Integrators who load presses, furnaces and machine tools often have no floor left beside the machine. They put the robot on a rack above or behind it, and it must lift heavy parts from well below its own feet, swing them up and offer them to the machine. We need a rack-mounted six-axis robot arm for that work, running three shifts in oil mist and coolant spray.

We build industrial robots and sell them through integrators. This is a premium machine: uptime comes first, but quotes are compared, so cost still counts. We have a general machine shop and an assembly hall. The usual suppliers of forgings, plastics, castings, electrics, springs, gears, sheet metal, rubber and heat treatment are within reach.

The control cabinet exists and stands apart. Its cables end in size 16B plugs. Two 10 mm air lines and the tool's signals must be on hand at the elbow or beyond it. With the power cut, the arm must stay where it is, loaded. Each of the three main axes needs a mechanical limit, or provision for one set to suit the cell.

| Item | Target or limit |
|---|---|
| Yearly volume | 600 |
| Payload | 210 kg, centre of mass up to 350 mm ahead of the tool face |
| Reach, base axis to wrist centre | 3,095 mm |
| Tool face below the rack's deck | at least 1,700 mm |
| Turn about the base | at least ±165° |
| Speed | main axes 85°/s, tool rotation 190°/s |
| Repeatability | 0.1 mm |
| Mass | 1,550 kg at most |
| Supply | 400 V three-phase, 3 kW on average |
| Protection | IP54 |
| Tool face | ISO 9409-1-125-6-M10 |
| Deck bolts | eight M20, at (±305, ±205) and (±240, ±270) mm |

**Design reasoning**

**What 210 kg asks of each joint**

The payload weighs 2,060 N. With its centre of mass 350 mm ahead of the tool face, and the tool face 215 mm ahead of the wrist centre, it loads the wrist with 2,060 × 0.565 = 1.16 kN m. At the elbow, with a 1,280 mm forearm held level, it gives 2,060 × 1.845 = 3.8 kN m. At the shoulder, at full stretch, it gives 2,060 × 2.93 = 6.0 kN m. The arm's own weight adds an estimated 5 kN m there. Weight puts no torque on the base axis, which works only against inertia.

**Getting the arm past the edge of the rack**

The arm has to hang in front of its own base. I put the shoulder 720 mm ahead of the base axis and 600 mm above the feet. The upper arm is 1,075 mm long, and the elbow is offset 225 mm from the forearm's axis. Reach is then 720 + 1,075 + √(1,280² + 225²) = 3,095 mm.

A shoulder only 300 mm ahead would make a lighter turret. But with the arm 80° below level, its back would cross the deck about 210 mm ahead of the base axis, and the base plate reaches 340 mm. At 720 mm the back passes nearly 300 mm clear of the plate. With the forearm vertical, the tool face gets to 600 − 1,059 − 1,280 − 215 = −1,954 mm.

The price is a long turret that carries the shoulder on a neck. I make its floor, wall, shelf and keel one hollow casting, so that it resists twist as well as bending.

**Holding up the shoulder**

A motor alone would have to hold about 11 kN m. A counterweight on a 0.8 m lever, giving 6.4 kN m, would weigh 815 kg and take the robot past 1,900 kg. A spring balancer lying along the turret weighs an estimated 260 kg, so I choose that.

Three nested coil springs pull on a crank of about 200 mm in the upper arm, with 20 kN at dead centre and 43 kN at full stroke. With the arm level they give 35 kN × 0.183 m = 6.4 kN m, which leaves the motor about 4.6. The crank has dead centres with the arm at about −78° and +102°, where the springs give no torque.

**Three main drives from one motor**

One motor size serves all three main axes: 30 N m, with a 50 N m brake. With gearing at about 80% efficiency:

| Axis | Ratio, motor to joint | Rated torque | Worst standing load |
|---|---|---|---|
| Base | 194:1 | 4.6 kN m | none |
| Shoulder | 251:1 | 6.0 kN m | about 6.6 kN m |
| Elbow | 225:1 | 5.4 kN m | about 5 kN m |

Cycloidal reducers suit the shock loads and the repeatability, and their main bearings serve as the joint bearings. At the shoulder's 15 kN m peak, each of the 21 M16 screws on a 106 mm radius carries 15,000 / (21 × 0.106) = 6.7 kN by friction. At a friction of 0.1, class 12.9 holds about 13 kN. The elbow's M12 case screws carry 13,500 / (16 × 0.138) = 6.1 kN, of 7.2. The model doesn't name that class yet.

The brake holds 50 × 251 = 12.5 kN m at the shoulder. Polyurethane buffers stand at the ends of the shoulder's and the elbow's travel, but don't stop a loaded arm from full speed.

**Keeping weight out of the wrist**

Motors at the wrist would need no long shafts. But the stators, rotors and brakes of three wrist motors weigh 34 kg, which 1.2 m further out adds 0.40 kN m to elbow and shoulder, and they would sit in the spray. I put them behind the elbow and run three shafts, one inside another, down the forearm.

Spur gears, hardened mitre gears and reducers give 140:1, 142:1 and 81:1. Turning one wrist axis also turns the trains beyond it, and the controller has to cancel that.

The wrist bears its load in motion too, wherever the tool points level, so its motors must give that torque for long. With an estimated 50 N m for the hand's own weight, that is (1,160 + 50) / (140 × 0.8) = 10.8 N m. A closed motor with a 68 × 68 mm rotor gives only about 8, which is enough for a load about 200 mm out. I therefore make rotor and stator 108 mm long, for about 8 × 108 / 68 = 12.7 N m. Each motor is 40 mm longer and 4 kg heavier for it.

The forearm is an A356 tube, 150 mm outside and about 128 mm inside at its root. The payload bends it there with 2,060 × 1.475 = 3.0 kN m, or 20 MPa. Iron would be over two and a half times as heavy. But the elbow's peak can bring 13.5 × 1.475 / 1.845 = 10.8 kN m, or 70 MPa, and sand-cast A356-T6 endures about 60. The wall is to be worked out for fatigue before release.

**Letting the cables twist**

I take the base travel to ±185°, so that the positions overlap behind the robot. Cables outside the base would need a large loop that snags on the rack. I send them up the middle instead, through a hollow reducer and a pipe of 80 mm bore, and set the base motor to one side.

Torsion-rated cable allows 360° per metre, so ±185° needs 0.514 m free. The lines are therefore loose from the pipe's mouth, 128 mm above the feet, to ties at the crown of an arch. The innermost lead crosses that crown at about 648 mm. That leaves at least 520 mm, or 356° per metre. A clamp inside the pipe would use up this length.

The harness then loops round shoulder and elbow to a connector bracket, which carries the two air fittings and the tool sockets.

**Castings, turned parts and sheet**

At 600 a year, patterns and core boxes pay for themselves, and welding these curved hollow bodies would cost more work and need stress relieving. Base, turret, upper arm, elbow and wrist are sand-cast ductile iron with 3 mm left on machined faces. Core holes and raised pads follow from that.

Shafts are turned 42CrMo4, except the one that needle rollers run on, which is case hardened. The small gears are 16MnCr5, hobbed, case hardened and ground. The 146-tooth base gear stays at quenched and tempered hardness, so it can be hobbed after its faces are ground flat.

Flat covers and brackets are laser-cut plate. The encoder caps are moulded, because there are 1,800 a year of each size. Reducers, mitre gears, frameless motor parts, brakes, encoders, bearings and seals are bought.

**Building it and looking after it**

Motors, balancer and the wrist body with its gears are built on the bench. The robot goes together from the base outward. The cables are tied at the arch before the base motor and the balancer close off access.

Four lock screws hold the balancer's springs compressed while its pins go in or out, so service needs no press on site. Gear rooms have grease plugs and the balancer has nipples. Witness marks and a gauge pin reset the zeros.

**Against the brief**

- Payload of 210 kg at the tool face: not shown. The shoulder holds an estimated 5.8 kN m at worst, of 6.0, so this is to be worked out from weighed parts, then tested.
- Centre of mass 350 mm out: not shown at wrist and elbow; missed by the shoulder's motor for long holding near the crank's dead centres.
  - The wrist's 1.33 kN m rating is only about a tenth above the 1.21 kN m of load and hand, and the elbow's 5.4 is nearer still to its 5, all by estimate. The motors' lasting torque is to be measured.
  - The shoulder passes its rating by an estimated tenth near the crank's dead centres. One of these is with the arm steeply down and the forearm level. This stays open: the motor needs at least 6,600 / (251 × 0.8) = 33 N m, or the buyer must agree that cycles only pass through there and that the brake closes in a long wait.
- Reach: met, 3,095 mm.
- Depth below the deck: met, 1,954 mm against 1,700.
- Base turn: met, ±185° against ±165°. The cables are then close to their permitted twist, so their life is to be tested.
- Speed: the gearing allows 95°/s or more on the main axes, against 85, and 220°/s at the tool, against 190. Under load it isn't shown, and the motor's torque at speed and heat over a cycle are to be worked out: 30 N m at the shoulder motor's 3,970 rpm is 12.5 kW, and the motor is rated 5.5.
- Repeatability, and life in three shifts: to be tested.
- Mass: met, 1,380 kg of 1,550.
- Supply: 400 V met; the 3 kW average is to be tested.
- IP54: to be tested. Joints have seals, O-rings or sealant.
- Tool face, deck bolts and 16B sockets: met, with six M10 on 125 mm, eight M20 holes placed as asked, and two sockets.
- Air and tool signals: met, at the elbow.
- Holding with the power cut: met by the brakes' ratings, with 12.5 kN m against 6.6 at the shoulder, 50 × 225 = 11.3 against 5 at the elbow and 16 × 140 = 2.2 against 1.21 at the wrist; to be tested loaded.
- Mechanical limits: missed on shoulder and elbow. The shoulder's buffers stop a loaded arm only from 30°/s, and at 95°/s it brings (95 / 30)² = 10 times the energy. The elbow's are smaller, and there the payload alone brings ½ × 210 × (1.845 × 1.66)² = 1.0 kJ, where even the shoulder's take only ½ × 65 kN × 13 mm = 0.4 kJ. Both axes need deeper buffers that crush, and are replaced after a hit, on stronger stops; their size and cost in travel are to be worked out. These buffers aren't in the model that follows yet, and they hold up its release. The base axis has tapped holes for a stop that the integrator adds; until then only the controller limits it. Stop and screws are still to be sized: at 100°/s the payload alone brings ½ × 210 × (3.66 × 1.75)² = 4.3 kJ.
- Yearly volume: the processes suit 600.
- Cost: not costed.

design.py (build123d, millimetres) builds the pieces and their assembly, and ends with product, the parts list, where each made piece names the folder of its shop programs. Part 1 of 5:

FILE: design.py
"""Rack-mounted six-axis robot, 210 kg payload, 3095 mm reach."""
import math
from collections import namedtuple
from functools import cache

from build123d import *


# ---------------------------------------------------------------- axes and pose
SHOULDER = (720, 600)  # J2, ahead of J1 and above the feet
ARM, OFFSET, FOREARM, HAND = 1075, 225, 1280, 215
ARM_DIP, FOREARM_DIP = 19, 88.5  # degrees below level
ARM_RISE = (-80, 120)  # J2 travel, degrees above level
ELBOW_FOLD = (-100, 171)

# ---------------------------------------------------------------- shop sizes
YELLOW, GREY, BLACK, RED = "#f7cb08 paint", "#5b5a50 paint", "#1d1d1f paint", "#d91c26 plastic"
IRON, ALLOY, PLATE, GEAR_STEEL, SHAFT_STEEL = "ductile iron", "aluminium A356", "mild steel S235", "case-hardening steel 16MnCr5", "alloy steel 42CrMo4"
STOCK = 3  # machining allowance on castings
LEAD = 0.5  # lead-in chamfer
PRESS, PLAY, CENTRING = 0.02, 0.05, 0.02  # on a shaft's diameter; the last is the play of the spigots that centre a motor, its brake and its encoder
SNUG, PIPE_PRESS, SPIGOT_PLAY = 0.012, 0.08, 0.14  # a bearing ring's seat, a thin pipe, and a large spigot
BUSH_PRESS, BUSH_CLOSE = 0.06, 0.045  # a bronze bush's bore closes as it is pressed in, and is turned that much over
SHEET = 3
BACKLASH = 0.12
SPLINE_MODULE, SPLINE_PLAY = 0.6, 0.02  # involute splines of 20 degrees, cut with the gear hob and centred on their flanks
PITCH = {4: 0.7, 5: 0.8, 6: 1, 8: 1.25, 10: 1.5, 12: 1.75, 16: 2, 20: 2.5}
CLEAR = {4: 4.5, 5: 5.5, 6: 6.6, 8: 9, 10: 11, 12: 13.5, 16: 17.5, 20: 24}
HEAD = {4: (7, 3), 5: (8.5, 4), 6: (10, 5), 8: (13, 6), 10: (16, 8), 12: (18, 10), 16: (24, 14)}  # ISO 4762: head, key
SINK = {4: 8, 5: 10, 6: 11, 8: 14, 10: 17.5, 12: 20, 16: 26}
KEY = {16: (5, 5, 3), 17: (5, 5, 3), 20: (6, 6, 3.5), 22: (6, 6, 3.5), 30: (8, 5, 2.5), 32: (10, 8, 5), 45: (10, 6, 2.5)}  # DIN 6885 by shaft, flat on the tubes: width, height, depth of seat
BEARING = {6003: (17, 35, 10), 6004: (20, 42, 12), 6006: (30, 55, 13), 6009: (45, 75, 16), 6010: (50, 80, 16),
           6203: (17, 40, 12), 6205: (25, 52, 15), 6207: (35, 72, 17)}
STOCKED_BEARINGS = (6003, 6004, 6203)
CIRCLIP, CIRCLIP_PLAY = {17: (16.2, 1, 2.3), 25: (23.9, 1.2, 3), 55: (58, 2, 5), 75: (78, 2.5, 6.6), 80: (83.5, 2.5, 7)}, 0.15  # DIN 471 by shaft, DIN 472 by bore: groove, thickness, width
FLAT_WASHER = (10.5, 20, 2)  # ISO 7089 M10
SHIM = 1  # DIN 988 rings are picked to suit, from 0.5 to 1.5 thick
NIPPLE = (8, 1, 5.5)  # DIN 71412: thread, pitch, length
O_CORD, O_GROOVE, O_STRETCH = 3, (4.2, 2.3), 0.3  # O-ring cord; width and depth of its groove
TABLE_SEAL, SHOULDER_SEAL, ELBOW_SEAL, FOREARM_SEAL = 310, 160, 125, 220  # O-rings between the links
O = (0, 0)

# A machined feature is given from the side that the tool comes from ("+Y"), at (u, v) across that axis:
# (y, z) across X, (x, z) across Y, (x, y) across Z. Levels are coordinates along the axis.
Seat = namedtuple("Seat", "side at r level top inner mouth", defaults=(0, None))  # a ring from inner to r; mouth: where a fit begins
Flat = namedtuple("Flat", "side box level top")
Holes = namedtuple("Holes", "side spots level d depth tap tap_depth pitch sink ream angle", defaults=(0, 0, 0, None, False, 140))
Turned = namedtuple("Turned", "start outside inside grooves", defaults=((), ()))  # steps of (diameter, up to z)
Groove = namedtuple("Groove", "on d start end")  # turned from one diameter to another
Teeth = namedtuple("Teeth", "module count start end")
Key = namedtuple("Key", "shaft z long")
Mitre = namedtuple("Mitre", "module count face hub front back spline")  # front and back of its hub, from the tip of its cone


def way(side):
    return 1 if side[0] == "+" else -1


def polar(r, angle, at=O):
    return at[0] + r * math.cos(math.radians(angle)), at[1] + r * math.sin(math.radians(angle))


def circle_of(r, count, start=0, at=O):
    return [polar(r, start + 360 * k / count, at) for k in range(count)]


def groups_of(r, groups, offsets, start=0, at=O):
    return [polar(r, start + 360 * k / groups + a, at) for k in range(groups) for a in offsets]


def grid(us, vs):
    return [(u, v) for u in us for v in vs]


def moved(spots, by):
    return [(u + by[0], v + by[1]) for u, v in spots]


def box(u0, v0, u1, v1, r=0):
    return [(u0, v0, r), (u1, v0, r), (u1, v1, r), (u0, v1, r)]


def octagon(size, cut, r=0):
    a, b = size / 2, size / 2 - cut
    return [(u, v, r) for u, v in ((a, -b), (a, b), (b, a), (-b, a), (-a, b), (-a, -b), (-b, -a), (b, -a))]


def tapped(side, spots, level, m, depth, pilot=0, pitch=0):
    pitch = pitch or PITCH[m]
    return Holes(side, spots, level, round(m - pitch, 1), pilot or depth + math.ceil(2.5 * pitch), m, depth, pitch)


def clear(side, spots, level, m, depth, sink=0):
    return Holes(side, spots, level, CLEAR[m], depth + 1, sink=(SINK[m], sink) if sink else None)


def spot_faced(side, spots, level, m, depth):
    """Clearance holes through a cast face that stands one allowance over the screws' seats."""
    return clear(side, spots, level + way(side) * STOCK, m, depth + STOCK, STOCK)


def faced(side, at, r, level, inner=0):
    return Seat(side, at, r + 2, level, level + way(side) * (STOCK + 1), inner)


def bored(side, at, r, level, mouth, inner=None):
    return Seat(side, at, r, level, mouth + way(side) * (STOCK + 0.5), r - STOCK - 2 if inner is None else inner, mouth)


def groove(side, at, d, level):
    """For an O-ring of that inside diameter, in a face."""
    return Seat(side, at, d / 2 + O_STRETCH + O_GROOVE[0], level - way(side) * O_GROOVE[1], level + way(side), d / 2 + O_STRETCH)


def circlip_groove(d, face, s):
    """For a ring that bears on a face, and lies on its +1 or -1 side."""
    floor, thick, _ = CIRCLIP[d]
    return Groove(d, floor, *sorted((face - s * CIRCLIP_PLAY, face + s * thick)))


def recess(side, g):
    return Seat(side, O, g.d / 2, g.start, g.end, g.on / 2 - 1)


def necked(g):
    """The back of a flange, across X."""
    return Seat("+X", O, g.on / 2 + 1, g.start, g.end, g.d / 2)


def grease_port(side, spots, level, depth):
    return tapped(side, spots, level, 12, 14, depth, PLUG_PITCH)


def nipple_hole(side, spots, level, depth):
    return tapped(side, spots, level, NIPPLE[0], 8, depth, NIPPLE[1])


def witness(side, at, level):
    """One of the two marks that stand in line when a joint is at its zero."""
    return Holes(side, [at], level, 3, 2)


def tips(t):
    return t.module * (t.count + 2)


def roots(t):
    return t.module * (t.count - 2.5)


def neck(t, end, shoulder):
    """Between a spline and the shoulder behind it, for the hob to run out in."""
    return Groove(shoulder, roots(t) - 0.2, t.end, end)


# ---------------------------------------------------------------- servo motors (flange face at z = 0, body toward +z)
Motor = namedtuple("Motor", "size cut flange bell stack rear cap dome dome_size spigot bolt bolt_r bolt_length shaft reach key end_screw "
                            "front back rotor rotor_seat winding room tie tie_r tie_length brake brake_top brake_screw plug wave_strip")
MAIN = Motor(size=174, cut=48, flange=16, bell=30, stack=135, rear=195, cap=223, dome=257, dome_size=84, spigot=114.3, bolt=12, bolt_r=100, bolt_length=35,
             shaft=32, reach=55, key=40, end_screw=10, front=6207, back=6205, rotor=110, rotor_seat=40, winding=74, room=15,
             tie=6, tie_r=80, tie_length=150, brake=66, brake_top=203, brake_screw=45, plug=20, wave_strip=0.7)
SMALL = Motor(size=130, cut=38, flange=12, bell=36, stack=144, rear=188, cap=208, dome=222, dome_size=66, spigot=110, bolt=8, bolt_r=72.5, bolt_length=25,
              shaft=22, reach=26, key=16, end_screw=6, front=6205, back=6203, rotor=68, rotor_seat=30, winding=50, room=12,
              tie=6, tie_r=56.5, tie_length=150, brake=40, brake_top=194, brake_screw=35, plug=16, wave_strip=0.5)
SPIGOT_HIGH, PILOT_HIGH, WEB, ENCODER_PLATE, ENCODER_SHAFT = 4, 3, 4, 4, 10
CODE_SCREW, CODE_SEAT, CODE_TOP = 4, 10, 13  # the code disc's hub is screwed onto the shaft's end
SIGNAL_PLUG, PLUG_PITCH, PLUG_OUT = 12, 1.5, 20
CAP_WALL, CAP_DRAFT, CAP_WELL, CAP_SCREW = 3, 1.5, 9, 4
SEAL_WIDE = 7
WAVE, WAVE_WIDE, WAVE_SQUEEZE = 2.5, 4.5, 0.2  # the front bearing floats on a wave spring, which takes up the stator's length and the heat
RETAINER_SCREW, RETAINER_NIP = (4, 12), 0.05  # the back bearing is the fixed one: a plate nips its outer ring, and a circlip stands behind its inner ring
BRAKE_PILOT, ENCODER_PILOT, BRAKE_DOWEL = 3, 2, (5, 12)  # the brake is centred in the bearing's bore and clocked by a dowel, and the encoder is centred in the brake
BOLT_SPOT = 2  # the depth of the spot faces on the flange
LEAD_NOTCH, LEAD_HOLE, LEAD_D = 14, 10, 3  # the ways of the encoder's and the brake's leads


def front_bearing_z(m):
    return m.flange / 2 + 2


def back_bearing_z(m):
    return m.stack + m.room


def brake_z(m):
    return back_bearing_z(m) + BEARING[m.back][2] + WEB


def seal_d(m):
    return BEARING[m.front][0] + 15


def motor_bolts(m, at=O, turn=0):
    return circle_of(m.bolt_r, 4, 45 + turn, at)


def tie_spots(m):
    return circle_of(m.tie_r, 4, 45)


def tie_head_z(m):
    return m.bell - 2 * m.tie + m.tie_length


def cap_spots(m):
    return circle_of(m.size / 2 - 13.5, 4)


def brake_spots(m):
    return circle_of(m.brake - 7, 3)


def brake_dowel_at(m):
    return polar(m.brake - 7, 60)


def brake_pilot_r(m):
    return BEARING[m.back][1] / 2 - 3


def brake_bore_r(m):
    return BEARING[m.back][0] / 2 + 5.5


def retainer_spots(m):
    return circle_of(BEARING[m.back][1] / 2 + 6, 3, 30)


def plug_spots(m):
    """Power and encoder receptacles, on the -x flat."""
    return (0, back_bearing_z(m)), (m.plug, m.rear - 10)


def lead_ways(m):
    """The hole from the power receptacle up to the brake, and the notch from the encoder's receptacle past the brake into the cap."""
    return (6 - m.brake, 0), (-math.sqrt(m.brake ** 2 - m.plug ** 2) - 6, m.plug)


def o_ring_d(m):
    return math.ceil(m.spigot) + 4


def motor_key(m):
    return Key(m.shaft, m.key / 2 + 4 - m.reach, m.key)


def motor_shaft(m):
    front, back = BEARING[m.front], BEARING[m.back]
    return Turned(-m.reach, [(m.shaft - PLAY / 2, -SPIGOT_HIGH), (front[0] + SNUG, front_bearing_z(m) + front[2]), (m.rotor_seat + 3, m.bell), (m.rotor_seat + PRESS, m.stack + 5),
                             (back[0] + 6, back_bearing_z(m)), (back[0] + SNUG, m.brake_top - 2), (ENCODER_SHAFT - PRESS, m.brake_top + CODE_SEAT)],
                  grooves=[circlip_groove(back[0], back_bearing_z(m) + back[2], 1)])


def motor_shaft_holes(m):
    return [tapped("-Z", [O], -m.reach, m.end_screw, 2.5 * m.end_screw), tapped("+Z", [O], m.brake_top + CODE_SEAT, CODE_SCREW, 9)]


def flange_cuts(m):
    z, (_, outer, wide) = front_bearing_z(m), BEARING[m.front]
    return [faced("+Z", O, m.size * 0.56, m.bell, m.winding - 6), bored("+Z", O, m.winding, m.bell - PILOT_HIGH - 1, m.bell),
            faced("+Z", O, outer / 2 + 8, z + wide, outer / 2 - 5), bored("+Z", O, (outer + PLAY / 2) / 2, z - WAVE, z + wide, seal_d(m) / 2 - 5),
            tapped("+Z", tie_spots(m), m.bell, m.tie, 2 * m.tie + 3), clear("+Z", motor_bolts(m), m.flange + BOLT_SPOT, m.bolt, m.flange + BOLT_SPOT + STOCK, BOLT_SPOT),
            faced("-Z", O, m.spigot / 2 + STOCK, -SPIGOT_HIGH, seal_d(m) / 2 - 5),
            Seat("-Z", O, m.size * 0.7, 0, -SPIGOT_HIGH - 1, (m.spigot - CENTRING) / 2),
            groove("-Z", O, o_ring_d(m), 0),
            bored("-Z", O, seal_d(m) / 2, z + 1, -SPIGOT_HIGH)]


def rear_cuts(m):
    z, (_, outer, wide) = back_bearing_z(m), BEARING[m.back]
    (power, signal), (hole, notch) = plug_spots(m), lead_ways(m)
    return [faced("-Z", O, m.size * 0.56, m.stack, m.winding - 6), bored("-Z", O, m.winding, m.stack + PILOT_HIGH + 1, m.stack),
            faced("-Z", O, outer / 2 + 12, z + RETAINER_NIP, outer / 2 - 8), bored("-Z", O, brake_pilot_r(m), brake_z(m) + STOCK + 1, z + RETAINER_NIP, outer / 2 - 8),
            bored("-Z", O, (outer - SNUG) / 2, z + wide, z + RETAINER_NIP), tapped("-Z", retainer_spots(m), z + RETAINER_NIP, RETAINER_SCREW[0], 10.5, 12),
            faced("+Z", O, m.size * 0.56, m.rear, m.brake - 4), bored("+Z", O, m.brake + 1, brake_z(m), m.rear, outer / 2 - 8),
            Seat("+Z", notch, LEAD_NOTCH / 2, signal[1] - SIGNAL_PLUG / 2, m.rear + 1), Holes("+Z", [hole], brake_z(m), LEAD_HOLE, brake_z(m) - z - 1),
            clear("+Z", tie_spots(m), m.rear, m.tie, m.rear - m.stack, m.rear - tie_head_z(m)),
            tapped("+Z", cap_spots(m), m.rear, CAP_SCREW, 11), tapped("+Z", brake_spots(m), brake_z(m), 4, 11),
            Holes("+Z", [brake_dowel_at(m)], brake_z(m), BRAKE_DOWEL[0], BRAKE_DOWEL[1] / 2 + 1, ream=True),
            tapped("-X", [power], -m.size / 2, m.plug, 11, m.size / 2 + hole[0], PLUG_PITCH)._replace(angle=118),
            tapped("-X", [signal], -m.size / 2, SIGNAL_PLUG, 11, round(m.size / 2 + notch[0]) + 4, PLUG_PITCH)]


# ---------------------------------------------------------------- cycloidal reducers (output face at z = 0, body toward -z), inside
Reducer = namedtuple("Reducer", "name ratio kg flange_r body_r out_r flange length plate sun_r crank_r case_m case_spots sunk out_m out_spots planet", defaults=(10,))
R1 = Reducer("hollow cycloidal reducer 5000 Nm, 35.6:1", 35.6, 92, 217, 190, 170, (-76, -30), 120, 38, 60, 108, 12, circle_of(204, 16, 11.25), False, 16, groups_of(140, 3, (-40, -20, 0, 20, 40)))
R2 = Reducer("cycloidal reducer 6000 Nm, 251:1", 251, 57, 165, 140, 124, (-36, -8), 104, 33, 25, 72, 12, circle_of(152, 24), True, 16, groups_of(106, 3, range(-45, 46, 15)))
R3 = Reducer("cycloidal reducer 5400 Nm, 226:1", 226, 45, 152, 125, 112, (-36, -8), 98, 28, 25, 65, 12, circle_of(138, 16, 11.25), True, 12,
             groups_of(99, 3, (-30, -15, 0, 15, 30), 60) + groups_of(82, 3, (-22.5, -7.5, 7.5, 22.5), 60))
R4 = Reducer("hollow cycloidal reducer 1400 Nm, 33:1", 33, 12, 110, 90, 82, (-44, -22), 72, 22, 30, 52, 8, circle_of(101, 12, 15), True, 10, groups_of(74, 2, (-21, -7, 7, 21, 90)))
R5 = Reducer("cycloidal reducer 1400 Nm, 57:1", 57, 11, 110, 80, 66, (-56, -44), 72, 21, 12, 36, 8, groups_of(91, 5, (-20, 0, 20), 36), False, 10, groups_of(54, 3, (-14, 14)))
R6 = Reducer("cycloidal reducer 800 Nm, 57:1", 57, 6.5, 93, 72, 62, (-28, -4), 51, 16, 12, 35, 8, groups_of(83, 2, (-60, -30, 0, 30, 60), 90), True, 10, groups_of(51, 6, (-13, 13)), 7)
J5_DOWEL, J5_DOWEL_SPOTS = (10, 24), [polar(54, a) for a in (-75, -45, 45, 75)]  # spring pins, which share the J5 torque with the screws
ECCENTRIC, NOSE, PLANET_GAP, CARRIER_PILOT = 0.8, 6, 2, 4

# ---------------------------------------------------------------- base
BASE_HALF, BASE_PLATE, BASE_RELIEF, BASE_CORNER, BASE_FOOT = (340, 305), 36, 6, 22, 135
BASE_CONE, BASE_NECK, BASE_TOP, BASE_WALL = 283, 172, 222, 17
BASE_FLOOR = (135, 150)
J1_FACE = BASE_TOP - R1.flange[0]
PIPE_D, PIPE_SEAL = 90, (115, 12)
HATCH_HALF, HATCH_TOP, HATCH_SPOTS = 114, 172, grid((-100, 100), (22, 152))
DUCT_HALF, DUCT_TOP, DUCT_WAY = 138, 198, (-104, 34, 104, 126)
BOX_X, BOX_HALF, BOX_Z, BOX_WALL = (-420, -345), 262, (12, 208), 16
BOX_SPOTS = grid((-122, 122), (45, 170))
J1_OUTLET, J1_OUTLET_Y = (0, 163), 234  # for old grease
BOND_SCREW, BASE_BOND, BOX_BOND, BOX_BOND_X = (6, 12), (20, 136), (-170, 165), -366  # earth screws, each on a bare machined face
ANCHOR_SPOTS = grid((-305, 305), (-205, 205)) + grid((-240, 240), (-270, 270))
DATUM_SPOTS, DATUM_Z = [(305, -150), (305, 150)], 50  # the mastering fixture stands on these
STOP_SPOTS, STOP_BOSS = grid((-318, -282), (-121, 121)), (420, 0)  # for the block and the dog of a J1 stop, which is set to suit the cell
GAUGE_AT, GAUGE_D = (-256, -121), 10  # a gauge pin through the turret's floor into the base sets J1's zero
BASE_CUTS = [
    *(Flat("-Z", (*lo, *hi), 0, -STOCK - 1) for lo, hi in (((x - 75, y - 75), (x + 75, y + 75)) for x, y in grid(*((BASE_FOOT / 2 - h, h - BASE_FOOT / 2) for h in BASE_HALF)))),
    faced("+Z", O, R1.flange_r, BASE_TOP, R1.body_r - 6), bored("+Z", O, R1.body_r, J1_FACE - R1.length, BASE_TOP),
    faced("+Z", O, 70, BASE_FLOOR[1], 45), bored("+Z", O, PIPE_SEAL[0] / 2, BASE_FLOOR[1] - PIPE_SEAL[1], BASE_FLOOR[1], 45),
    tapped("+Z", R1.case_spots, BASE_TOP, R1.case_m, 24),
    Holes("+Z", ANCHOR_SPOTS, BASE_PLATE, CLEAR[20], BASE_PLATE + 1, sink=(40, 2)),  # M20 bolts to the rack
    *(faced("+Z", spot, 15, DATUM_Z) for spot in DATUM_SPOTS), Holes("+Z", DATUM_SPOTS, DATUM_Z, GAUGE_D, 16, ream=True),
    tapped("+Z", grid((-305, 305), (-268, 268)), BASE_PLATE, 20, BASE_PLATE + 5),  # lifting eyes
    Flat("-Y", (-HATCH_HALF - 6, 0, HATCH_HALF + 6, HATCH_TOP + 6), -BASE_HALF[1] - 2, -BASE_HALF[1] - 3 - STOCK), tapped("-Y", HATCH_SPOTS, -BASE_HALF[1] - 2, 8, 14),
    Flat("-X", (-DUCT_HALF - 6, 0, DUCT_HALF + 6, DUCT_TOP + 6), BOX_X[1], BOX_X[1] - STOCK - 1), tapped("-X", BOX_SPOTS, BOX_X[1], 8, 18), tapped("-X", [BASE_BOND], BOX_X[1], *BOND_SCREW),
    tapped("+Z", STOP_SPOTS, DUCT_TOP, 12, 24), Holes("+Z", [GAUGE_AT], DUCT_TOP, GAUGE_D, 16, ream=True), grease_port("+Y", [J1_OUTLET], J1_OUTLET_Y, 50)]
BOX_FRONT, BOX_WAY_TOP = 10, 152
BOX_END, BOX_SHOULDER, BOX_END_SPOTS = -364, 212, grid([-392], (75, 135))  # its front is bevelled from the shoulders to the ends
BOX_BLOCK, BOX_BLOCK_TOP, BOX_WELL = (-412, -150, BOX_X[1] - 2, 150), 224, (-400, -104, -358, 104)
PANEL_SPOTS = grid((-210, 0, 210), (BOX_Z[0] + BOX_WALL / 2, BOX_Z[1] - BOX_WALL / 2))
BOX_CUTS = [Flat("+X", (-DUCT_HALF - 10, BOX_Z[0] - 4, DUCT_HALF + 10, BOX_Z[1] + 4), BOX_X[1], BOX_X[1] + STOCK + 1), clear("+X", BOX_SPOTS, BOX_X[1], 8, BOX_FRONT),
            Flat("-X", (-BOX_HALF - 6, BOX_Z[0] - 6, BOX_HALF + 6, BOX_Z[1] + 6), BOX_X[0], BOX_X[0] - STOCK - 1), tapped("-X", PANEL_SPOTS, BOX_X[0], 6, 13),
            faced("-X", BOX_BOND, 11, BOX_BOND_X), tapped("-X", [BOX_BOND], BOX_BOND_X, *BOND_SCREW), *(tapped(side, BOX_END_SPOTS, way(side) * BOX_HALF, 6, 8) for side in ("+Y", "-Y"))]
SOCKET_AT, SOCKET_CUT, SOCKET_SCREWS = [(-40, 88), (40, 88)], (36, 86), grid((-16, 16), (-51.5, 51.5))  # size 16B bulkhead housings, with their holes on 103 x 32
BATTERY_AT, BATTERY_CUT, BATTERY_SCREWS = (150, 110), 78, grid((-46, 46), (-46, 46))
CELL, CELL_SPOTS = (34.2, 61.5), grid((-18.3, 18.3), (-18.3, 18.3))  # the largest IEC LR20
AIR_IN, EARTH_AT, AIR_THREAD = [(-170, 108), (-210, 92)], (-130, 160), (20, 1)
GROMMET_X, GROMMET_THICK, GROMMET_SQUEEZE = -284, 8, 1.2  # it shuts the duct and grips what passes, and is slit from each hole on fitting
GROMMET_WAYS = {"power loom": (22, (-24, 70)), "signal loom": (22, (24, 58)), "air 1": (10, (-80, 106)), "air 2": (10, (-66, 86)),
                "J2 power": (12, (-48, 108)), "J1 power": (12, (-24, 102)), "J2 signal": (7, (10, 102)), "J1 signal": (7, (56, 80))}
EARTH_WASHER, EARTH_LUG, LUG_REACH, LUG_BARREL = (6.4, 11, 0.7), (6.4, 12, 1), 20, 6  # for M6

# ---------------------------------------------------------------- table and turret
TABLE_R, TABLE_TOP, TABLE_BORE, TABLE_LEDGE = 270, 332, 80, 102
J1_PINION, J1_GEAR = Teeth(2.5, 26, 76, 100), Teeth(2.5, 146, 0, 19)
# The wheel is of quenched and tempered plate, ground flat and then hobbed true to its bore; its flanks bear 480 MPa at rated torque. Hardened teeth would have to be ground
J1_MOTOR_AT, J1_MOTOR_Z, J1_GEAR_Z = (0, -J1_PINION.module * (J1_PINION.count + J1_GEAR.count) / 2), 440, 338
J1_GEAR_BORE, J1_GEAR_SPOTS = 110, circle_of(66, 6)
TABLE_SPOTS = [polar(226, a) for a in (0, 20, 42, 64, 90, 116, 138, 160, 180, 221, 236, 299)]
DOWEL, DOWEL_SPOTS = (12, 30), [polar(226, a) for a in (10, 170)]  # spring pins, which give to the spacing of their holes
SPRING_PIN_WALL, SPRING_PIN_SLOT = {10: 2, 12: 2.5}, 1  # ISO 8752, as fitted
TABLE_CUTS = [faced("-Z", O, R1.out_r + 14, J1_FACE - CARRIER_PILOT, R1.out_r - 6), bored("-Z", O, R1.out_r + PLAY / 2, J1_FACE, J1_FACE - CARRIER_PILOT, TABLE_BORE - 4),
              groove("-Z", O, TABLE_SEAL, J1_FACE),
              faced("+Z", O, TABLE_R + 2, TABLE_TOP, TABLE_LEDGE - 2), clear("+Z", R1.out_spots, TABLE_TOP, 16, TABLE_TOP - J1_FACE, 17),
              tapped("+Z", TABLE_SPOTS, TABLE_TOP, 16, 38), Holes("+Z", DOWEL_SPOTS, TABLE_TOP, DOWEL[0], DOWEL[1] / 2 + 1, ream=True)]
FLOOR_Z, ROOF_Z, GEAR_ROOM = (337, 365), 383, (190, 364)
TURRET_SEAT = ROOF_Z - STOCK  # of the screws that hold it on the table
FLOOR = [(-274, -244, 20), (-95, -272, 40), (-60, -292, 20), (75, -292, 20), (130, -232, 40), (410, -120, 30), (410, 378, 25), (-222, 378, 25), (-274, 200, 60)]
WALL_Y, CHEEK_Y = (-100, -68), (338, 378)
PIVOT, PIVOT_BOSS, PIVOT_FACES, PIN_D, PIN_HEAD = (-185, 692), 72, (-114, 384), 40, 55
WALL = [(535, 750, 70), (450, 732, 200), (245, 734, 120), (175, 756, 60), (-50, 756, 200), (-185, 760, 20), (-238, 660, 20), (-205, 600, 60), (-218, 345), (470, 345, 200), (604, 402, 8)]  # from horn to horn
WINDOW = [(-105, 384, 25), (150, 384, 25), (150, 712, 25), (-30, 712, 70), (-105, 610, 70)]
CHEEK = [(-215, 345), (335, 345), (335, 468, 12), (120, 472, 90), (25, 595, 200), (-134, 738), (-245, 680), (-232, 600, 60), (-236, 505, 12), (-200, 470, 30)]
# The neck takes the balancer's pull and J1's torque sideways: shelf and keel sweep as one box from the floor up to the ring, the wall swells to the ring's width, and a rim runs along its top
NECK_Y = (-126, -63)
WALL_PLAN = [(-250, WALL_Y[0]), (222, WALL_Y[0], 80), (300, NECK_Y[0], 100), (505, NECK_Y[0], 300), (622, -102, 200), (860, -102), (860, -8), (525, -8, 50), (468, NECK_Y[1], 40),
             (250, NECK_Y[1], 200), (175, WALL_Y[1], 200), (-250, WALL_Y[1])]
WALL_FIELD = [(100, 300), (400, 300), (545, 500, 60), (545, 696, 70), (330, 714, 200), (100, 726)]  # sunk between rim, ring and shelf
SHELF_SIDE = [(125, 335), (465, 335, 300), (616, 390, 30), (646, 446), (690, 474), (645, 492, 150), (585, 545, 30), (490, 440, 140), (380, 418, 200), (125, 418)]
SHELF_PLAN = [(125, -232, 20), (420, -222, 300), (628, -120, 150), (700, -96), (700, -16), (572, -16, 130), (484, 70, 200), (432, 374, 25), (300, 374), (300, -80), (125, -80)]
KEEL_TOP = [(200, 363), (400, 363, 150), (505, 428, 200), (640, 560), (640, 700), (200, 700)]  # left of the wall it stays under the balancer
KEEL_ROOM_SIDE = [(484, 366, 10), (584, 404, 14), (568, 456, 14), (484, 394, 10)]
KEEL_ROOM_PLAN = [(470, -168), (600, -104), (600, -38), (550, -32, 60), (470, 46)]
SHELF_ROOM_SIDE, SHELF_ROOM_PLAN = [(418, 355, 10), (520, 381), (520, 416), (418, 401, 10)], [(410, -200), (530, -140), (530, -92), (410, -92)]
NECK_ROOM_SIDE, NECK_ROOM_R = [(512, 400), (570, 410), (612, 424, 14), (612, 734, 8), (570, 748, 14), (512, 716, 20)], 170  # it runs up round the ring
NECK_ROOM_PLAN = [(500, -84), (640, -84), (640, -30), (532, -30, 30), (500, -61)]
KEEL_HOLES, NECK_HOLE = [(520, -108), (520, -44)], (556, 706)  # for their core
LIGHTENING = ((450, 572), 46)
RING_R, RING_Y, J2_MOTOR_Y, J2_FACE = 173, -104, -112, 30
J2_SEAT = J2_FACE + R2.flange[0]
STOP_ANGLES, STOP_R, STOP_Y = (-20, -6), (200, 250), -48  # the lug on the upper arm
HORN_ANGLES = (ARM_RISE[1] + STOP_ANGLES[1] + 1, ARM_RISE[0] + STOP_ANGLES[0] - 1)  # of the buffers' faces, 1 degree past the travel
HORN_R, BUFFER_R, BUFFER_Y, BUFFER = 256, 227, -30, (44, 40, 30)
BUFFER_BASE = 4  # steel, under polyurethane that gives 13 at 65 kN and so stops the loaded arm from 30 degrees a second; the screw's head lies 18 under the face
GUARD = [(152, 440, 6), (262, 440, 6), (262, 456, 4), (312, 456, 6), (312, 610, 50), (194, 716, 30), (152, 716, 6)]
GUARD_SPOTS = [(166, 464), (166, 582), (166, 700), (294, 582), (294, 480)]
STAND = [(222, 415, 6), (322, 415, 6), (322, 490, 20), (400, 548, 15), (403, 595, 20), (365, 654, 10), (305, 652, 20), (222, 562, 30)]
STAND_SPOTS, STAND_CLAMP = [(236, 444), (306, 444)], ((338, 592), 30)
CLAMP_SPAN, CLAMP_HIGH, CLAMP_WIDE = 96, 34, 40
ROOF_CLAMP, ROOF_CLAMP_Z = ((1, 178), 90), ROOF_Z + 12  # it holds the harness down under the balancer
PIN_SPOTS = circle_of(42, 4, 45)
CHEEK_PADS = [(12, 515, 565), (-222, 515, 565), (-170, 422, 482)]  # for the user's fittings: x, and the heights of two holes
FLOOR_PADS, FLOOR_HOLES = [(0, FLOOR[2][1]), (-230, -262)], (-28, 0, 28)
WALL_HOLES, RISER_SPOTS = [(-172, 598), (-172, 558)], grid((-25, 25), [732])  # the two over the window take the riser plate's screws
RISER_SEAT = WALL_Y[0] + STOCK  # of those screws
Twin = namedtuple("Twin", "at size ways")  # a twin clamp on one screw: length, width and height, and the cables that lie side by side in it
LEAD_CLAMP = Twin((345, 455), (30, 44, 26), {"J2 power": -12, "J2 signal": 12})
J2_MARK_R = 187  # J2's zero mark is plumb under the axis, on the lower horn's haunch; the mark on the arm's tail meets it with the arm upright
J2_OUTLET, J3_OUTLET = polar(105, 270, SHOULDER), polar(100, 180)  # for old grease
TURRET_CUTS = [
    faced("-Z", O, TABLE_R + 2, TABLE_TOP, GEAR_ROOM[0] - 4),
    Holes("-Z", DOWEL_SPOTS, TABLE_TOP, DOWEL[0], DOWEL[1] / 2 + 1, ream=True),
    spot_faced("+Z", TABLE_SPOTS, TURRET_SEAT, 16, TURRET_SEAT - TABLE_TOP), faced("+Z", O, 48, ROOF_Z + 2, 38), bored("+Z", O, PIPE_D / 2, GEAR_ROOM[1] - 1, ROOF_Z + 2),
    Flat("+Z", (-94, J1_MOTOR_AT[1] - 94, 94, J1_MOTOR_AT[1] + 90), J1_MOTOR_Z, J1_MOTOR_Z + STOCK + 1),
    bored("+Z", J1_MOTOR_AT, MAIN.spigot / 2, J1_MOTOR_Z - SPIGOT_HIGH - 1, J1_MOTOR_Z, 36), tapped("+Z", motor_bolts(MAIN, J1_MOTOR_AT), J1_MOTOR_Z, 12, 26),
    faced("+Y", SHOULDER, RING_R, J2_SEAT, R2.body_r - 6), bored("+Y", SHOULDER, R2.body_r, J2_FACE - R2.length, J2_SEAT),
    tapped("+Y", moved(R2.case_spots, SHOULDER), J2_SEAT, 12, 26, J2_SEAT - RING_Y + 1),
    faced("+Y", PIVOT, 60, PIVOT_FACES[1]), bored("+Y", PIVOT, PIN_HEAD / 2, CHEEK_Y[0] - 2, PIVOT_FACES[1], 0), tapped("+Y", moved(PIN_SPOTS, PIVOT), PIVOT_FACES[1], 6, 15),
    tapped("+Y", STAND_SPOTS, CHEEK_Y[1], 8, 16), tapped("+Y", [(x, z) for x, *heights in CHEEK_PADS for z in heights], CHEEK_Y[1] + 5, 10, 16),
    faced("-Y", SHOULDER, 120, J2_MOTOR_Y, 36), bored("-Y", SHOULDER, MAIN.spigot / 2, J2_MOTOR_Y + SPIGOT_HIGH + 1, J2_MOTOR_Y, 36),
    tapped("-Y", motor_bolts(MAIN, SHOULDER), J2_MOTOR_Y, 12, 26), grease_port("-Y", [J2_OUTLET], J2_MOTOR_Y, 24),
    faced("-Y", PIVOT, 60, PIVOT_FACES[0]), bored("-Y", PIVOT, PIN_HEAD / 2, WALL_Y[1] + 2, PIVOT_FACES[0], 0), tapped("-Y", moved(PIN_SPOTS, PIVOT), PIVOT_FACES[0], 6, 15),
    tapped("-Y", GUARD_SPOTS, WALL_Y[0], 8, 14), grease_port("-Y", [(0, 398)], J1_MOTOR_AT[1] - 70, 32),
    *(tapped("-Y", [(x + u, 351) for u in FLOOR_HOLES], y, 8, 14) for x, y in FLOOR_PADS), tapped("-Y", [LEAD_CLAMP.at, *WALL_HOLES], WALL_Y[0], 6, 14),
    spot_faced("-Y", RISER_SPOTS, RISER_SEAT, 6, WALL_Y[1] - RISER_SEAT),
    tapped("-Z", [STOP_BOSS], FLOOR_Z[0] - 26, 20, 30), Holes("+Z", [GAUGE_AT], FLOOR_Z[1], GAUGE_D, FLOOR_Z[1] - FLOOR_Z[0] + 1, ream=True),
    tapped("+Z", circle_of(CLAMP_SPAN / 2, 2, ROOF_CLAMP[1] + 90, ROOF_CLAMP[0]), ROOF_CLAMP_Z, 6, 12), witness("-Z", (SHOULDER[0], J2_SEAT - 10), SHOULDER[1] - J2_MARK_R)]
J1_PIPE = Turned(128, [(PIPE_D, GEAR_ROOM[1] - 2), (PIPE_D + PIPE_PRESS, ROOF_Z + 2), (96, ROOF_Z + 8)], [(80, ROOF_Z + 8)])
PIPE_BORE, PIPE_TOP = J1_PIPE.inside[0]
PIPE_WAYS = {"J2 power": (-14, -18), "J1 power": (4, -14), "J2 signal": (-4, -31), "J1 signal": (18, -20)}  # where the motors' leads enter it
ARCH_AT, ARCH_R = (28, 588), 80  # the cables rise loose through pipe and window, and arch under the window's top
CROWN_Z = ARCH_AT[1] + ARCH_R
ARCH_WAYS = {"J2 power": (15, 17), "J1 power": (-9, 17), "J2 signal": (2, 13), "J1 signal": (-20, 13)}  # the leads lie on the two looms: outward in the arch, and toward the J1 motor

# ---------------------------------------------------------------- balancer (origin at its pivot, x toward the arm)
ROD_Y, CRANK = 135, (60, 190)  # the rod's plane; its pin in the upper arm
SHELL_R, SHELL_WALL, SHELL_X, SHELL_FLANGE, END_PLATE, TRUNNION = 187, 12, (-240, 618), 36, 22, 200
END_PLATE_OUTLINE = box(-188, -188, 188, 188, 138)
END_SPOTS, END_SEAT = groups_of(192, 4, (-11, 11), 45), SHELL_X[1] + END_PLATE - STOCK
LIFT_BOSSES, LIFT_TOP, REAR_HOLE, REAR_SPOTS = grid((-165, 465), (-85, 85)), SHELL_R + 12, 48, circle_of(66, 4, 45)
SHELL_BAND = (505, 535, 2)  # from, to and height
LOCK_SPOTS, LOCK_RING, LOCK_SCREW = circle_of(64, 4), (82, -214), (12, 30)  # under the rear cover; run in against the spring disc, they hold the springs while the pins go in or out
BUSH_D, BUSH_LONG, GUIDE_D, ROD_D, ROD_THREAD = 48, 20, 60, 45, (30, 2)
PIN_SEAL, WIPER = (PIN_D, BUSH_D, 4), (ROD_D, GUIDE_D, 7)
BUSH_DEEP, TRUNNION_INNER = PIN_SEAL[2] + BUSH_LONG, 169
TRUNNION_NIPPLES, NIPPLE_BOSS = [(0, s * (TRUNNION - BUSH_DEEP + BUSH_LONG / 2)) for s in (-1, 1)], 58
SHELL_CUTS = [faced("+X", O, 210, SHELL_X[1], SHELL_R - SHELL_WALL - 6), bored("+X", O, SHELL_R - SHELL_WALL + 2, SHELL_X[1] - 8, SHELL_X[1]), tapped("+X", END_SPOTS, SHELL_X[1], 12, 26),
              faced("-X", O, 80, SHELL_X[0] - 2, REAR_HOLE - 4), tapped("-X", REAR_SPOTS, SHELL_X[0] - 2, 6, 13), tapped("-X", LOCK_SPOTS, SHELL_X[0] - 2, LOCK_SCREW[0], LOCK_RING[1] - SHELL_X[0] + 6),
              *(cut for side in ("+Y", "-Y") for cut in (faced(side, O, 52, way(side) * TRUNNION), bored(side, O, BUSH_D / 2, way(side) * (TRUNNION - BUSH_DEEP), way(side) * TRUNNION, 0))),
              tapped("+Z", LIFT_BOSSES, LIFT_TOP, 12, 18), nipple_hole("+Z", TRUNNION_NIPPLES, NIPPLE_BOSS, NIPPLE_BOSS - BUSH_D / 2 + 2)]
PLATE_HUB, PLATE_NIPPLE, GREASE_ROOM = 70, (0, 40), (44, 598, 612)  # a cast room round the guide bush: its radius, from and to
PLATE_CUTS = [faced("-X", O, 54, SHELL_X[1] - PLATE_HUB, 22), bored("-X", O, GUIDE_D / 2, SHELL_X[1] + END_PLATE + 1, SHELL_X[1] - PLATE_HUB),
              Seat("-X", O, 216, SHELL_X[1], SHELL_X[1] - 7, SHELL_R - SHELL_WALL + 2 - SPIGOT_PLAY / 2), spot_faced("+X", END_SPOTS, END_SEAT, 12, END_SEAT - SHELL_X[1]),
              nipple_hole("+X", [PLATE_NIPPLE], SHELL_X[1] + END_PLATE, SHELL_X[1] + END_PLATE - GREASE_ROOM[2] + 2), tapped("+X", [(0, 166)], SHELL_X[1] + END_PLATE, 8, 12)]
GUIDE_LONG, GUIDE_FEED = PLATE_HUB + END_PLATE - WIPER[2] - 1, sum(GREASE_ROOM[1:]) / 2 - SHELL_X[1] + PLATE_HUB
GUIDE_BUSH = Turned(-6, [(70, 0), (GUIDE_D + BUSH_PRESS, GUIDE_LONG)], [(ROD_D + BUSH_CLOSE, GUIDE_LONG)], [Groove(ROD_D, ROD_D + 3, GUIDE_FEED - 3, GUIDE_FEED + 3)])
GUIDE_HOLES = [Holes(side, [(0, GUIDE_FEED)], way(side) * GUIDE_D / 2, 4, 9) for side in ("+X", "-X")]
PIN_BUSH = Turned(0, [(BUSH_D + BUSH_PRESS, BUSH_LONG)], [(PIN_D + BUSH_CLOSE, BUSH_LONG)], [Groove(d, d + deep, BUSH_LONG / 2 - 2, BUSH_LONG / 2 + 2) for d, deep in ((BUSH_D, -2), (PIN_D, 2))])
BUSH_HOLES = [Holes(side, [(0, BUSH_LONG / 2)], way(side) * BUSH_D / 2, 3, 5) for side in ("+X", "-X")]
EYE_R, EYE_WIDE, EYE_NECK, EYE_THREAD = 38, 56, 68, (4, 37)  # at dead centre the eye is 2.4 off the end plate; it finds its own place along its pin

EYE_CUTS = [*(cut for side in ("+Z", "-Z") for cut in (
                Flat(side, (-EYE_NECK - 10, -EYE_R - 5, EYE_R + 3, EYE_R + 3), way(side) * EYE_WIDE / 2, way(side) * (EYE_WIDE / 2 + STOCK + 1)),
                bored(side, O, BUSH_D / 2, way(side) * (EYE_WIDE / 2 - BUSH_DEEP), way(side) * EYE_WIDE / 2, PIN_D / 2 - STOCK))),
            Seat("+Z", O, PIN_D / 2 + 2, BUSH_DEEP - EYE_WIDE / 2 - 1, EYE_WIDE / 2 - BUSH_DEEP + 1),  # holds grease between the bushes
            Flat("-X", (-33, -33, 33, 33), -EYE_NECK, -EYE_NECK - STOCK - 1), tapped("-X", [O], -EYE_NECK, ROD_THREAD[0], EYE_THREAD[1], EYE_THREAD[1] + 3.5, ROD_THREAD[1])._replace(sink=(31, EYE_THREAD[0]), angle=180),
            nipple_hole("-Y", [O], -EYE_R - 2, EYE_R + 2 - PIN_D / 2)]
ROD_SHOULDER, DISC_HUB, DISC_R, DISC_WEB, NUT = 880, 36, 165, 16, (46, 24)  # from the pin
ROD = Turned(EYE_NECK - EYE_THREAD[0] - ROD_THREAD[0], [(ROD_THREAD[0], EYE_NECK), (ROD_D - PLAY, ROD_SHOULDER), (32 - PLAY, ROD_SHOULDER + DISC_HUB - 4), (ROD_THREAD[0], ROD_SHOULDER + DISC_HUB + NUT[1] + 4)])
ROD_THREADS = ((ROD.start, EYE_NECK), (ROD.outside[-1][1], ROD.outside[-2][1]))
DISC_CUTS = [faced("+Z", O, 38, DISC_HUB), bored("+Z", O, 16, -1, DISC_HUB, 0), faced("-Z", O, 38, 0)]
Coil = namedtuple("Coil", "wire outer coils free")
OUTER_SPRING, MIDDLE_SPRING, INNER_SPRING = Coil(28, 330, 10.5, 1280), Coil(23, 255, 13.25, 1210), Coil(20, 194, 15.25, 910)  # 59 N/mm together, 20 kN at dead centre and 43 kN at most, 50 short of solid
# They bear 680 MPa at most, where EN 13906-1 allows hot-coiled bars about 800. They are peened and preset, their ends are ground flat,
# and the middle one is wound left-handed so that they cannot lock together
SPRING_RIB, SPRING_PILOT = (128.5, 135.5, 12), 75.5  # the rib between the two large springs (from and to what radius, height), and the pilot in the small one
SPRING_SEAT = 5  # the end plate's inner face, behind the shell's end
PIVOT_SHOULDER = PIVOT_FACES[1] - ROD_Y - TRUNNION  # the heads of the two pins keep the shell between them, 0.25 off each
PIVOT_PIN = Turned(1 - PIVOT_SHOULDER - BUSH_DEEP, [(PIN_D - PLAY, 0.25 - PIVOT_SHOULDER), (PIN_HEAD - PLAY / 2, 0)])
ROD_PIN = Turned(-182, [(PIN_D - PLAY, 0)])
PIN_CAP_D = 112

# ---------------------------------------------------------------- upper arm (origin on J2, x toward J3)
ARM_SIDE = [(0, 0, 183), (330, 1794, 2000), (ARM, 0, 158), (720, 546, -480), (400, 360, -300)]  # circles that the outline runs round
ARM_INNER, ARM_OUTER, ARM_EDGE, ARM_WALL, J3_FACE = 25, 265, 24, 12, 144
ARM_PLAN = [(-200, ARM_INNER), (300, ARM_INNER, 700), (860, J3_FACE - 5, 250), (1250, J3_FACE - 5), (1250, ARM_OUTER), (150, ARM_OUTER, 110), (-20, 100, 110), (-200, 100)]
ARM_ROOM_SIDE = [(52, -171, 10), (480, -188, 900), (990, -149, 10), (990, 121, 8), (800, 48, 300), (330, 44, 200), (150, 160, 10), (112, 128, 10)]
ARM_ROOM_PLAN = [(30, ARM_INNER + ARM_WALL), (298, ARM_INNER + ARM_WALL, 700), (858, J3_FACE - 5 + ARM_WALL, 250), (1000, J3_FACE - 5 + ARM_WALL), (1000, ARM_OUTER - ARM_WALL),
                 (160, ARM_OUTER - ARM_WALL, 90), (30, 122)]
LUG = [(*CRANK, 56), (40, 120, 10), (420, 10, 10), (410, 318, -262)]
LUG_Y, SLOT_Y = (62, ARM_OUTER), (ROD_Y - EYE_WIDE / 2 - STOCK, ROD_Y + EYE_WIDE / 2 + STOCK)
SLOT = [(138, 172, 25), (230, 310), (-260, 310), (-260, -270), (0, -270), (98, 150, 20)]
DISH_Y, DISH_R = (70, 190), (136, 120)  # floors of the hollows for the hub screws
# Inside the arm a rib as thick as the hub runs out to the stop lug, which it feeds and backs; its section along the lug's radius, and its width
STOP_RIB, STOP_RIB_WIDE = [(DISH_R[0], 20), (300, 20), (215, DISH_Y[0] + STOCK, 60), (DISH_R[0], DISH_Y[0] + STOCK)], 70
ARM_WAY, CORE_HOLES = (255, -108, 880, -40), [(315, -60), (775, -55)]
# The cable way is a trough with its own floor and sides, so that the arm stays a closed section
WAY_Y, WAY_RAMP, WAY_WALL, WAY_HOLES = ARM_OUTER - 40, 140, 9, [(500, -74), (650, -74)]
ARM_BOND, ARM_BOND_Y = (575, -74), WAY_Y + 1  # its earth screw, under the cover
HUB_PADS = (166, 142)  # they are faced, 2 clear of the reducers' cases
DIMPLE, DIMPLE_R, DIMPLE_DEEP = (590, -25), 200, 8
ARM_BOSS, ARM_BOSS_Y = [(914, 90), (990, 110), (976, 145, 5), (914, 123, 5)], (175, 230)
ARM_PLATE, ARM_PLATE_SPOTS = (452, -138, 696, 2), grid((470, 678), (-124, -12))
CLAMP_AT = [(222, -74), (900, -74)]
ARM_PADS = [(880, 44), (770, 20), (770, -148), (365, 15), (365, -168), (165, 105)]
ARM_PLUGS = [(40, 0), (ARM + 40, 0)]
ARM_TIE_HOLES = grid([x + 20 * k for x in (280, 805) for k in range(3)], [CLAMP_AT[0][1] + s * CLAMP_SPAN / 2 for s in (-1, 1)])
DOG_R, DOG_HALF, DOG_Y = (172, 215), 7, 110
ARM_CUTS = [
    *(cut for at, r, face, pad_r in zip((O, (ARM, 0)), (R2, R3), (J2_FACE, J3_FACE), HUB_PADS) for cut in (
        faced("-Y", at, pad_r + 4, face - CARRIER_PILOT, r.out_r - 6), bored("-Y", at, r.out_r + PLAY / 2, face, face - CARRIER_PILOT, 50))),
    groove("-Y", O, SHOULDER_SEAL, J2_FACE), groove("-Y", (ARM, 0), ELBOW_SEAL, J3_FACE),
    Seat("+Y", O, 119, DISH_Y[0], DISH_Y[0] + STOCK + 1, 90), clear("+Y", R2.out_spots, DISH_Y[0], 16, DISH_Y[0] - J2_FACE),
    Seat("+Y", (ARM, 0), 111, DISH_Y[1], DISH_Y[1] + STOCK + 1, 68), clear("+Y", moved(R3.out_spots, (ARM, 0)), DISH_Y[1], 12, DISH_Y[1] - J3_FACE),
    faced("+Y", ARM_BOND, 11, ARM_BOND_Y), tapped("+Y", [ARM_BOND], ARM_BOND_Y, *BOND_SCREW),
    faced("+Y", CRANK, 54, ARM_OUTER), Holes("+Y", [CRANK], ARM_OUTER, PIN_D, 2 - ROD_PIN.start, ream=True, angle=118), tapped("+Y", moved(PIN_SPOTS, CRANK), ARM_OUTER, 6, 15),
    tapped("+Y", ARM_PLATE_SPOTS + ARM_TIE_HOLES, ARM_OUTER, 6, 15), tapped("+Y", [(x, z + s * CLAMP_SPAN / 2) for x, z in CLAMP_AT for s in (-1, 1)], ARM_OUTER, 6, 15),
    tapped("+Y", ARM_PADS, ARM_OUTER + 3, 10, 19), grease_port("+Y", ARM_PLUGS[:1], DISH_Y[0] + STOCK, 40), grease_port("+Y", ARM_PLUGS[1:], DISH_Y[1] + STOCK, 32),
    witness("-X", (ARM_INNER + ARM_EDGE + 4, 0), -ARM_SIDE[0][2]), witness("+X", (J3_FACE + ARM_EDGE, 0), ARM + ARM_SIDE[2][2])]

# ---------------------------------------------------------------- elbow and forearm (origin on J3, x along the forearm)
AXIS = (0, OFFSET)
ELBOW_R, ELBOW_Y, J3_MOTOR_Y = 161, 8, -2
J3_SEAT = J3_FACE + R3.flange[0]
CASE_X, CASE_ROOM = (130, 236), (146, 218)
Train = namedtuple("Train", "teeth pinion angle")  # the gear on the forearm's axis, its pinion's count, and where their motor stands
J4_TRAIN, J5_TRAIN, J6_TRAIN = Train(Teeth(2, 102, 192, 214), 24, 141), Train(Teeth(2, 82, 170, 188), 33, 211.5), Train(Teeth(2, 51, 150, 166), 36, 66)
TRAINS = (J4_TRAIN, J5_TRAIN, J6_TRAIN)
WRIST_MOTORS = [polar(t.teeth.module * (t.teeth.count + t.pinion) / 2, t.angle, AXIS) for t in TRAINS]
PINION_ROOMS = [tips(t.teeth._replace(count=t.pinion)) / 2 + 5 for t in TRAINS]
CASE_BOTTOM = 96
MOTOR_PLATE = [(-167, CASE_BOTTOM, 10), (40, CASE_BOTTOM, 40), (107, 150, 40), (107, 320, 60), (98, 373, 10), (-167, 373, 10)]  # its corner falls away where the upper arm passes
MOTOR_FACING = (82, 70)  # half sizes; it runs out over the plate's edges
GEAR_CASE = [(-158, CASE_BOTTOM, 22), (45, CASE_BOTTOM, 60), (107, 150, 60), (107, 310, 60), (55, 362, 60), (-158, 362, 50)]
GEAR_CASE_ROOM = [(-142, 116, 36), (40, 116, 60), (95, 160, 50), (95, 305, 50), (50, 348, 50), (-142, 348, 40)]
ELBOW_NECK = [(20, 150), (125, 220, 30), (129, 246), (230, 246), (230, 20, 60), (120, -98)]  # its back sweeps up into the motor plate
ROOT_R, ROOT_SPIGOT, ROOT_X, ROOT_SPOTS = 136, 108, 256, circle_of(122, 12, 15)
SIDE_PAD_Y, TOP_PAD_Z, PAD_X = -176, 378, (153, 222)
ELBOW_PLUGS, TOP_PLUG, TOP_PLUG_Z = [(190, 132), (190, 286)], (190, -10), 368
BRACKET_SPOTS = [(172, -128), (214, -128)]
LOOM_CLAMP = Twin((185, -70), (30, 68, 40), {"power loom": -17, "signal loom": 17})  # it holds the looms where they branch
J3_BUFFER, J3_BUFFER_R, J3_HORN = (44, 26, 26), 192, 40  # each lies on a cast horn of that thickness, which takes the blow
J3_BUFFER_ANGLES = (ELBOW_FOLD[1] - 178 + DOG_HALF, ELBOW_FOLD[0] + 178 - DOG_HALF)  # of their faces, 2 degrees past the travel
ELBOW_CUTS = [
    faced("+Y", O, ELBOW_R, J3_SEAT, R3.body_r - 6), bored("+Y", O, R3.body_r, J3_FACE - R3.length, J3_SEAT), tapped("+Y", R3.case_spots, J3_SEAT, 12, 26),
    faced("-Y", O, 112, J3_MOTOR_Y, 36), bored("-Y", O, MAIN.spigot / 2, J3_MOTOR_Y + SPIGOT_HIGH + 1, J3_MOTOR_Y, 36), tapped("-Y", motor_bolts(MAIN), J3_MOTOR_Y, 12, 26),
    tapped("-Y", circle_of(156, 13, 123)[:4], ELBOW_Y - 4, 8, 14), grease_port("-Y", [J3_OUTLET], J3_MOTOR_Y, 24),
    tapped("-Y", grid(PAD_X, (186, 252)), SIDE_PAD_Y, 8, 14), grease_port("-Y", ELBOW_PLUGS, GEAR_CASE[0][0] - 6, 38),
    faced("+X", AXIS, ROOT_R, CASE_X[1], ROOT_SPIGOT - 6), bored("+X", AXIS, ROOT_SPIGOT, CASE_ROOM[1] - 1, CASE_X[1]), tapped("+X", moved(ROOT_SPOTS, AXIS), CASE_X[1], 10, 28),
    groove("+X", AXIS, FOREARM_SEAL, CASE_X[1]),
    faced("+X", AXIS, 26, CASE_ROOM[0]), bored("+X", AXIS, (BEARING[6003][1] - SNUG) / 2, CASE_ROOM[0] - BEARING[6003][2], CASE_ROOM[0], 0),
    Seat("+X", AXIS, 14, CASE_ROOM[0] - BEARING[6003][2] - 1, CASE_ROOM[0] - BEARING[6003][2] + 1),  # clears the inner ring
    *(cut for at in WRIST_MOTORS for cut in (Flat("-X", [c + s * half for s in (-1, 1) for c, half in zip(at, MOTOR_FACING)], CASE_X[0], CASE_X[0] - STOCK - 1),
                                             bored("-X", at, SMALL.spigot / 2, CASE_X[0] + SPIGOT_HIGH + 1, CASE_X[0], 26), tapped("-X", motor_bolts(SMALL, at), CASE_X[0], 8, 15))),
    tapped("+Z", grid(PAD_X, (-90, -25)), TOP_PAD_Z, 8, 14), grease_port("+Z", [TOP_PLUG], TOP_PLUG_Z, 24),
    tapped("-Z", [*BRACKET_SPOTS, LOOM_CLAMP.at], CASE_BOTTOM, 6, 12), witness("+Z", (0, J3_SEAT - 12), ELBOW_R)]
TUBE_R, TUBE_WALL, COLLAR_X, COLLAR_R, BOSS_X = 75, 9, 1003, 110, (420, 590, 760)
J4_FACE = COLLAR_X - R4.flange[0]
ROOT_BEARING_X, J5_BEARING_X = 236, 196  # a circlip stands behind each
ROOT_GROOVE = circlip_groove(BEARING[6009][1], ROOT_BEARING_X, -1)
BULKHEAD, J4_SEAL = (926, 936), (48, 72, 7)  # they shut the J4 reducer's grease room
COLLAR_PLUG_X, COLLAR_PLUG_Z = 950, 100
ROOT_PAD, GUIDE_SPOTS = Groove(2 * ROOT_R, 218, ROOT_X, ROOT_X + STOCK + 1), grid([122], (-10, 10))  # the turned ring under the screws' washers, and the screws of the harness guide
FOREARM_CUTS = [faced("-X", O, ROOT_SPIGOT + STOCK, CASE_X[1] - 8, 28), Seat("-X", O, ROOT_R + 3, CASE_X[1], CASE_X[1] - 9, ROOT_SPIGOT - SPIGOT_PLAY / 2),
                bored("-X", O, (BEARING[6009][1] - SNUG) / 2, ROOT_BEARING_X + BEARING[6009][2], CASE_X[1] - 8, 28), recess("-X", ROOT_GROOVE),
                faced("+X", O, COLLAR_R, COLLAR_X, R4.body_r - 6), bored("+X", O, R4.body_r, J4_FACE - R4.length, COLLAR_X), bored("+X", O, J4_SEAL[1] / 2, BULKHEAD[1] - J4_SEAL[2], BULKHEAD[1], 27),
                necked(ROOT_PAD), clear("-X", ROOT_SPOTS, CASE_X[1], 10, ROOT_X - CASE_X[1]), tapped("+X", GUIDE_SPOTS, ROOT_X, 6, 13), tapped("+X", R4.case_spots, COLLAR_X, 8, 19), tapped("+Z", grid(BOSS_X, (-22, 22)), TUBE_R + 12, 8, 10),
                *(grease_port(side, [(COLLAR_PLUG_X, 0)], way(side) * COLLAR_PLUG_Z, 28) for side in ("+Z", "-Z")), witness("-Y", (COLLAR_X - 8, 0), -COLLAR_R)]
# three shafts, one inside another, with z along the forearm; their keyed front ends slide into the wrist, which comes off as one
J5_SHOULDER = J5_BEARING_X + BEARING[6006][2]
J4_SHAFT = Turned(J5_SHOULDER + 1, [(45 + PRESS, ROOT_BEARING_X - 1), (45 + SNUG, ROOT_BEARING_X + BEARING[6009][2]), (50, BULKHEAD[0] - 2), (J4_SEAL[0], 950), (45 - PLAY / 2, 995)], [(36, 995)])
